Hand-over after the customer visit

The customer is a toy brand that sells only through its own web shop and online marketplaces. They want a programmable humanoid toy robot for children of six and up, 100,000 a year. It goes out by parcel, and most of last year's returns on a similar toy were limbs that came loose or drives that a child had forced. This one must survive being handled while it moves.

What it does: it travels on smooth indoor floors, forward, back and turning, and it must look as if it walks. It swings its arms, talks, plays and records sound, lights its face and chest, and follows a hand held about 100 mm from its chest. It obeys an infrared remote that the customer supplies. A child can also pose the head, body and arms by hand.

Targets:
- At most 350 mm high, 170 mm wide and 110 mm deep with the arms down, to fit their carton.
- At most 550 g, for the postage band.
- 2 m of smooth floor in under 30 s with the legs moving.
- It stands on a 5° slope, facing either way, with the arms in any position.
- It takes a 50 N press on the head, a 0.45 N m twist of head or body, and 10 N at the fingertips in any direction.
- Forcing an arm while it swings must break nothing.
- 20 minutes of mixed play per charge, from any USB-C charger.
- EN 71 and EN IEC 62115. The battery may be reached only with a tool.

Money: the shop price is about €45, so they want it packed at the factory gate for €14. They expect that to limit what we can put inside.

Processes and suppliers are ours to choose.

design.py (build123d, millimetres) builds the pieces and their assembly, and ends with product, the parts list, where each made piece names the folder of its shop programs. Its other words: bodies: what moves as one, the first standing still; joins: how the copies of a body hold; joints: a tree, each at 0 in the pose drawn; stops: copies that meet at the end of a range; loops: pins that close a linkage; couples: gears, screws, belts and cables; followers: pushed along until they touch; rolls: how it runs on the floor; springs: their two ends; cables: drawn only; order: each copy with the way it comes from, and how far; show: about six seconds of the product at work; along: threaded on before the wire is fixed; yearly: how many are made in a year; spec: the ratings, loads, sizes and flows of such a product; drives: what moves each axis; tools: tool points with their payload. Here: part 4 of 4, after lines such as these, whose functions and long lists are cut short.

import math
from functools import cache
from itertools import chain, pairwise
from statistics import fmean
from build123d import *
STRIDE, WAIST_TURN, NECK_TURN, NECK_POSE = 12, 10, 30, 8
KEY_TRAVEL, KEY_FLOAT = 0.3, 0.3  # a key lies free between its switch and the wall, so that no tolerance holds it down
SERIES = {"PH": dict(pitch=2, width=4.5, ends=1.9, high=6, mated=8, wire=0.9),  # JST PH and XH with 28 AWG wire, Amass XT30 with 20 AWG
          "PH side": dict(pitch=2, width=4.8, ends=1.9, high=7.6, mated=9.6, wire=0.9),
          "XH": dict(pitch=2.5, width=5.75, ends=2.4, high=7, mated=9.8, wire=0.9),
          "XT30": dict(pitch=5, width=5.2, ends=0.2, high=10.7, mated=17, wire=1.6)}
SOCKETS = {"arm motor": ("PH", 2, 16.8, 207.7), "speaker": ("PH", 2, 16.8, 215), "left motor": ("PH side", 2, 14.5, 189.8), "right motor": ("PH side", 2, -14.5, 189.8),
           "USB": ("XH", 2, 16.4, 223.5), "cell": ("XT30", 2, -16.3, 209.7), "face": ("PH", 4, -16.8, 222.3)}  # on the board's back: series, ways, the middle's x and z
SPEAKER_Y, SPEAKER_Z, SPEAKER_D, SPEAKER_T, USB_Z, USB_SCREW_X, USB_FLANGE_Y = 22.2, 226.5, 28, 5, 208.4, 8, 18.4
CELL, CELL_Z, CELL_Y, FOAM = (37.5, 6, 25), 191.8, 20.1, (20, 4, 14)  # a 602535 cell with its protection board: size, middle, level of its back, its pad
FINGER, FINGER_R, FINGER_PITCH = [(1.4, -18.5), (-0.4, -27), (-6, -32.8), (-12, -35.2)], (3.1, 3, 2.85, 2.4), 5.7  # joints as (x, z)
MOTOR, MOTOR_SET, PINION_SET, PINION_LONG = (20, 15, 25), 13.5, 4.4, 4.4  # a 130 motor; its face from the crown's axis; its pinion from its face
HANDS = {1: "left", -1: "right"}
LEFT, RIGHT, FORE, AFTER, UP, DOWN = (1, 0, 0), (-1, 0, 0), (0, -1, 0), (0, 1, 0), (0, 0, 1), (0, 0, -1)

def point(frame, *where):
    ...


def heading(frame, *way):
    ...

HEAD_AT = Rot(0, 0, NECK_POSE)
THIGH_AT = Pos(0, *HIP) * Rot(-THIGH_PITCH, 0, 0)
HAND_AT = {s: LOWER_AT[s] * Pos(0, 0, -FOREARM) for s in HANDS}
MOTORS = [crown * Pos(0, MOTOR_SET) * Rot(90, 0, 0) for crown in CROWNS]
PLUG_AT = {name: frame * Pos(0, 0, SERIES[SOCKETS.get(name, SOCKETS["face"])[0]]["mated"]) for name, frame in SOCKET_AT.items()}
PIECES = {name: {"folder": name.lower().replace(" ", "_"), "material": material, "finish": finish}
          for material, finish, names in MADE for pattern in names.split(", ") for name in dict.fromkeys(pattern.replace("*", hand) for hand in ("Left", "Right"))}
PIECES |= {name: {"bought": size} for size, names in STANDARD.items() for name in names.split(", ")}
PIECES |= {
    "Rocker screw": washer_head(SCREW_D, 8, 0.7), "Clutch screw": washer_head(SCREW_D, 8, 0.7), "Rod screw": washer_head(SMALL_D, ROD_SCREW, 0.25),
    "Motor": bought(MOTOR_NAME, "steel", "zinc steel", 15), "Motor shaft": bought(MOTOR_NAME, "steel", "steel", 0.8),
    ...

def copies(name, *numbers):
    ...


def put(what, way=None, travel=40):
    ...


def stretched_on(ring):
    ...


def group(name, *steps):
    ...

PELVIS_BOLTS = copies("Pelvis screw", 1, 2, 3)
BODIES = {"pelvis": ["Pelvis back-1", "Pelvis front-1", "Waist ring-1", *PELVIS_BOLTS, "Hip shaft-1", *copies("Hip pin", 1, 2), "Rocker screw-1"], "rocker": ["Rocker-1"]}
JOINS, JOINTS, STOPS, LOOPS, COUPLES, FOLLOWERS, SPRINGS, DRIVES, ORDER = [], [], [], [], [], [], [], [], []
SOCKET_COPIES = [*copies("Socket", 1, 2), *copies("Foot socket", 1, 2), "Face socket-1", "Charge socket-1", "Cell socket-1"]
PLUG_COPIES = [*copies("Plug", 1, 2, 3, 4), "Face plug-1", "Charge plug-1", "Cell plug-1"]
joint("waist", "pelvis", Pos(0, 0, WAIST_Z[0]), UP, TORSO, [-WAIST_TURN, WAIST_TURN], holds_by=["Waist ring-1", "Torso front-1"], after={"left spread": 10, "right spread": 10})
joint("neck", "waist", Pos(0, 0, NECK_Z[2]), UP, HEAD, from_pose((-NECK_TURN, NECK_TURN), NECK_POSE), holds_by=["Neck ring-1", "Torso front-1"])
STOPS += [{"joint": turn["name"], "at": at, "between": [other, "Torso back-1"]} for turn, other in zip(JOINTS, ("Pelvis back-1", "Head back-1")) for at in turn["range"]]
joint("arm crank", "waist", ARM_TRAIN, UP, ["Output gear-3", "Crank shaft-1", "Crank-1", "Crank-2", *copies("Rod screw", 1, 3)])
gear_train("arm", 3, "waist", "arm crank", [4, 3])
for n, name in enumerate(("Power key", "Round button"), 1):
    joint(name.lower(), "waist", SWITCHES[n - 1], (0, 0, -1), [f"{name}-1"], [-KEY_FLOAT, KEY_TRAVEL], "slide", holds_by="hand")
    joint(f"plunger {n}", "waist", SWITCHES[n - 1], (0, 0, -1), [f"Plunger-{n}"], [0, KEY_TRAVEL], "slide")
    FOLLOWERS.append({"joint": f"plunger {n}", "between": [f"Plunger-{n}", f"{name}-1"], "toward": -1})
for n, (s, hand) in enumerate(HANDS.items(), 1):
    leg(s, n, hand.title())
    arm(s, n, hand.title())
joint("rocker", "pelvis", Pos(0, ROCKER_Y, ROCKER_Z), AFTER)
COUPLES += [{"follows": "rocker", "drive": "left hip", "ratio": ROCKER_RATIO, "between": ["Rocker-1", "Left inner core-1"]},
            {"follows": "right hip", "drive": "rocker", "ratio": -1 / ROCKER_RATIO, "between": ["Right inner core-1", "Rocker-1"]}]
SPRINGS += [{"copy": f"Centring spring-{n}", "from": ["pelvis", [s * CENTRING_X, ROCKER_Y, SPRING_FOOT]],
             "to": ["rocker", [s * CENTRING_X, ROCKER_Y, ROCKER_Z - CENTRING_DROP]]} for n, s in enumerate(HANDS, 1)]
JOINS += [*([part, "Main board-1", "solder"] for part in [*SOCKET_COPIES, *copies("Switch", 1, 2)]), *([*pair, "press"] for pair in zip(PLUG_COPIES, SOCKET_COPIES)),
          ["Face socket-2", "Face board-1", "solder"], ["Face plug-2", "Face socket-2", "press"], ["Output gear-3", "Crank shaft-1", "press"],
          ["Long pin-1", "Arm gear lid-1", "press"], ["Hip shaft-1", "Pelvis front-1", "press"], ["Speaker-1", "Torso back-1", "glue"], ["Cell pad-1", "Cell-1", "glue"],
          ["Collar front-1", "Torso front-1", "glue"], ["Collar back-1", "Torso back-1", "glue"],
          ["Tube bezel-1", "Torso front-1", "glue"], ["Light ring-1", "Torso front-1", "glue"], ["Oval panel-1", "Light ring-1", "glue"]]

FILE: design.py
# Everything that has a wire is fixed in the back and plugged in there, in full view; the chest has none, and closes over it.
ORDER += [
    group("rocker", put("Rocker-1"), put(copies("Centring spring", 1, 2), DOWN, 15)),
    group("seat", put("Pelvis back-1"), put("@rocker", FORE), put("Rocker screw-1", FORE)),
    group("legs", put("Pelvis front-1"), put("Hip shaft-1", LEFT, 60), put("@left leg", LEFT), put("@right leg", RIGHT),
          put("@seat", AFTER), put(PELVIS_BOLTS, AFTER), stretched_on("Waist ring-1")),
    group("crank shaft", put("Crank shaft-1"), put("Output gear-3", RIGHT, 40)),
    group("board", put("Main board-1"), put(["Switch-1", "Plunger-1"], FORE), put(["Switch-2", "Plunger-2"], FORE), put(SOCKET_COPIES, AFTER),
          put(PLUG_COPIES[:2] + PLUG_COPIES[4:], AFTER, 20), put(PLUG_COPIES[2:4], DOWN, 10)),
    group("arms", put("Arm gear lid-1"),
          *(put(part, RIGHT, 45) for part in ("Long pin-1", "@crank shaft", "Step gear-4", "Step gear-3", "Crown gear-3", "@arm motor", "Arm gear case-1")),
          put(copies("Arm gear screw", 1, 2), LEFT), put("@left arm", LEFT), put("@right arm", RIGHT)),
    group("lights", put("Face board-1"), put("Face socket-2", heading(HEAD_AT, *AFTER))),
    group("face", put("Visor-1"), *(put(part, heading(HEAD_AT, *AFTER)) for part in ("Eye light-1", "Face light-1", "@lights"))),
    group("head", put("Head front-1"), put("@face", heading(HEAD_AT, *FORE)),
          *(put(part, heading(HEAD_AT, *AFTER)) for part in ("Face plug-2", "Head back-1", copies("Head screw", 1, 2))), stretched_on("Neck ring-1")),
    group("chest", put("Torso front-1"), put("Collar front-1", UP), *(put(part, AFTER) for part in ("Tube bezel-1", "Power key-1", "Light ring-1", "Oval panel-1", "Round button-1"))),
    put("Torso back-1"), put("Collar back-1", UP),
    *(put(part, FORE) for part in ("Speaker-1", "USB socket-1", copies("USB screw", 1, 2), "Cell-1", "Cell pad-1")),
    put("@arms", FORE, 60), put(copies("Ear screw", 1, 2), FORE), put("@head", FORE, 60), put("@legs", FORE, 150),
    put("@board", FORE), put(copies("Board screw", 1, 2, 3, 4), FORE),
    put(["Left insert-1", "Right insert-1"], FORE), put("@chest", FORE, 60), put(copies("Torso screw", *range(1, 7)), AFTER)]


def cable(d, finish, spots):
    """A wire through spots (body, point); at each it heads from the one before to the one after."""
    points = [where for _, where in spots]
    ways = [(points[min(k + 1, len(points) - 1)] - points[max(k - 1, 0)]).normalized() for k in range(len(points))]
    return {"d": d, "finish": finish, "through": [[name, [round(v, 3) for v in where], [round(v, 3) for v in way]] for (name, where), way in zip(spots, ways)]}


def pins(name, series, ways):
    """Where each wire leaves that plug, and a point just behind it."""
    return [[point(PLUG_AT[name], 0, (k - (ways - 1) / 2) * SERIES[series]["pitch"], more) for more in (0, 1.2)] for k in range(ways)]


def lead(plug, way, ends, last="waist", colours=("red", "black")):
    """Wires that lie side by side from a plug on the main board, along the points of the way (in the torso, unless they name a body), each to one of the ends.
    On an upright plug the first colour is pin 1, the lowest."""
    series = SOCKETS[plug][0]
    d, spots = SERIES[series]["wire"], [(spot[0], Vector(spot[1])) if isinstance(spot[0], str) else ("waist", Vector(spot)) for spot in way]
    line = [PLUG_AT[plug].position, *(where for _, where in spots), Vector(ends[0][-1])]
    side, aside = Vector(heading(PLUG_AT[plug], *AFTER)), []
    for before, after in zip(line, line[2:]):
        ahead = (after - before).normalized()
        side = (side - ahead * side.dot(ahead)).normalized()
        aside.append([(side * u + ahead.cross(side) * v) * d / 2 for u in (-1, 1) for v in ((0,) if len(ends) == 2 else (-1, 1))])
    ends = sorted(ends, key=lambda end: side.dot(Vector(end[0])))
    return [cable(d, f"{colour} rubber", [*(("waist", Vector(p)) for p in start), *((name, where + shifts[k]) for (name, where), shifts in zip(spots, aside)),
                                          *((last, Vector(p)) for p in end[::-1])])
            for k, (colour, start, end) in enumerate(zip(colours, pins(plug, series, len(ends)), ends))]


def terminals(motor):
    return [[point(motor, x, 0, -MOTOR[2] - 3.5)] for x in (-3, 3)]


def leg_lead(s, n):
    """From under the board down the waist, through a window of the pelvis and the thigh's core, and out under the knee."""
    side = HANDS[s]
    in_torso = [(s * 12.6, -14.4, 180.6), (s * 9, -11.6, 178.6), (s * 5.4, -6.8, 177.9), (s * 3, -3, 176), (s * 2.4, -2, 171)]
    in_pelvis = [(s * 2.8, -2.6, 165), (s * 4.4, -4.6, 159.4), (s * 9, -6, 156.6), (s * 15, -6, 156)]
    in_thigh = [(s * 20.5, -7.6, 3.9), (s * 27, -7.6, 2.4), (s * 30.5, -6.3, -4), (s * 32, -5.6, -14), (s * 38.4, -5.7, -29),
                (s * 42.6, -5.6, -41), (s * 43, -7.4, -50), (s * 43, -5, -59.5), (s * 43, 1.6, -66.5)]
    way = [*in_torso, *(("pelvis", p) for p in in_pelvis), *((f"{side} hip", point(THIGH_AT, *p)) for p in in_thigh), (f"{side} knee", (s * 42, -21.5, 79))]
    return lead(f"{side} motor", way, terminals(MOTORS[n - 1]), f"{side} knee")


# Rails: VBUS, 5 V 0.5 A from the USB socket by an XH plug, feeds the MCP73831 charger (250 mA). BAT, 3.7 V and 4 A peak, comes from the protected cell by
# 20 AWG wire, an XT30 plug (pin 1 minus) and a resettable fuse. The power key toggles a flip-flop whose transistor joins BAT softly to VBAT, so it cuts drives
# and controller whatever the program does. VBAT feeds the motor bridges, the amplifier and the lights; +3V0, 200 mA from an MCP1700, the controller, its flash, the
# microphone and the infrared emitters and receiver.
# Left foot, right foot and arm motor (1.2 A stalled): a DRV8837 bridge (1.8 A), a 0.35 A resettable fuse that opens in about a second of stall, and a twin
# lead with a PH plug (2 A) each; those of the feet run down the legs. Speaker: a PAM8302A. Face: supply, ground, the lights' data and the signal of the
# remote control's receiver, by a four-core lead through the neck, pin 1 to pin 1. The remote control itself is a separate article.
# Chest lights, two gesture emitters and their receiver, the microphone and both keys stand on the main board.
# The leads are as long as they are drawn, and lie in the forks of the arm's gear case, clear of cranks and rods.
CABLES = [
    *leg_lead(1, 1), *leg_lead(-1, 2),
    *lead("arm motor", [(15.6, -5.4, 208.8), (14.4, -3.5, 213), (14.3, -3.5, 222), (14.6, -3.5, 229), (14.6, -4.6, 235.6), (14.4, -11.4, 238.5), (9, -13.8, 240), (4.6, -10.6, 243), (2, -3.4, 244.8)],
          terminals(MOTORS[2])),
    *lead("speaker", [(16.6, -3.5, 214.7), (15.2, 2, 214.6), (15.8, 8, 214.4), (14, 13, 213.5), (11, 17, 216)], [[(x, SPEAKER_Y - 2.7, z)] for x, z in ((9.8, 220), (8.2, 218))]),
    *lead("USB", [(16.2, -3, 223.7), (15, 3, 224), (14.6, 10.6, 224), (10, 13.6, 223), (3, 13.6, 216)], [[(x, USB_FLANGE_Y - 1, USB_Z)] for x in (-1.5, 1.5)]),
    *lead("cell", [(-16, 4.6, 208.5), (-15.6, 10, 205)], [[(-15.5, CELL_Y - CELL[1], z)] for z in (199.5, 202)], colours=("black", "red")),
    *lead("face", [(-15.6, -5.6, 224.6), (-14.4, -5, 231), (-14.2, -6.4, 236), (-13.4, -12.4, 238.4), (-8.6, -13.8, 240), (-3.4, -11.8, 242.6), (-1, -6.6, 244.6), (0, -1.6, 245.8),
                   (0.2, -0.2, 250), ("neck", (0, -0.5, 256)), ("neck", (0, -0.6, 266)), ("neck", (0, -0.6, 273))], pins("lights", "PH", 4), "neck", ("red", "black", "green", "yellow")),
]

product = {
    "name": "Programmable humanoid toy robot",
    "yearly": 100000,
    "pieces": PIECES, "bodies": BODIES, "joins": JOINS, "joints": JOINTS, "stops": STOPS,
    "loops": LOOPS, "couples": COUPLES, "followers": FOLLOWERS, "springs": SPRINGS, "drives": DRIVES,
    "rolls": {"along": FORE, "wheels": [["left roller", "Tyre-1"], ["right roller", "Tyre-2"], ["left idler", "Tyre-3"], ["right idler", "Tyre-4"]]},
    "tools": [{"on": f"{hand.title()} hand-1", "at": point(HAND_AT[s], s * FINGER[-1][0], 0, FINGER[-1][1]), "payload_kg": 0} for s, hand in HANDS.items()],  # the hands carry nothing
    "cables": CABLES, "order": ORDER,
    # The motors turn only the rollers and the arm crank. The hips follow the feet, and a hand sets waist, neck and the arms' other joints
    "show": [{"move": {"power key": KEY_TRAVEL}, "seconds": 0.2}, {"light": True, "seconds": 0.2},
             {"move": {"power key": 0, "roll": 60, "arm crank": 180, "left hip": -STRIDE}, "seconds": 0.7},
             {"move": {"roll": 120, "arm crank": 360, "left hip": STRIDE}, "seconds": 0.8},
             {"move": {"roll": 240, "arm crank": 720, "left hip": 0, "neck": 18}, "seconds": 1.3},
             {"move": {"left spread": 45, "right spread": 45, "left elbow": 60, "right elbow": 60, "neck": -32}, "seconds": 1},
             {"move": {"left swing.turn": -60, "left swivel": 40, "right swivel": 40, "left wrist": 70, "right wrist": 70, "waist": WAIST_TURN, "neck": -NECK_POSE}, "seconds": 1},
             {"move": {"roll": 100, "arm crank": 1080, "waist": -WAIST_TURN}, "seconds": 1.3}],
    "spec": {"size": [None, None, 310], "grams": 450, "volts": 3.7,
             "loads": [{"on": "Head back-1", "newtons": 50, "way": [0, 0, -1], "at": [0, 1, 310]}, *({"joint": name, "newton_metres": 0.45} for name in ("neck", "waist"))]},
}
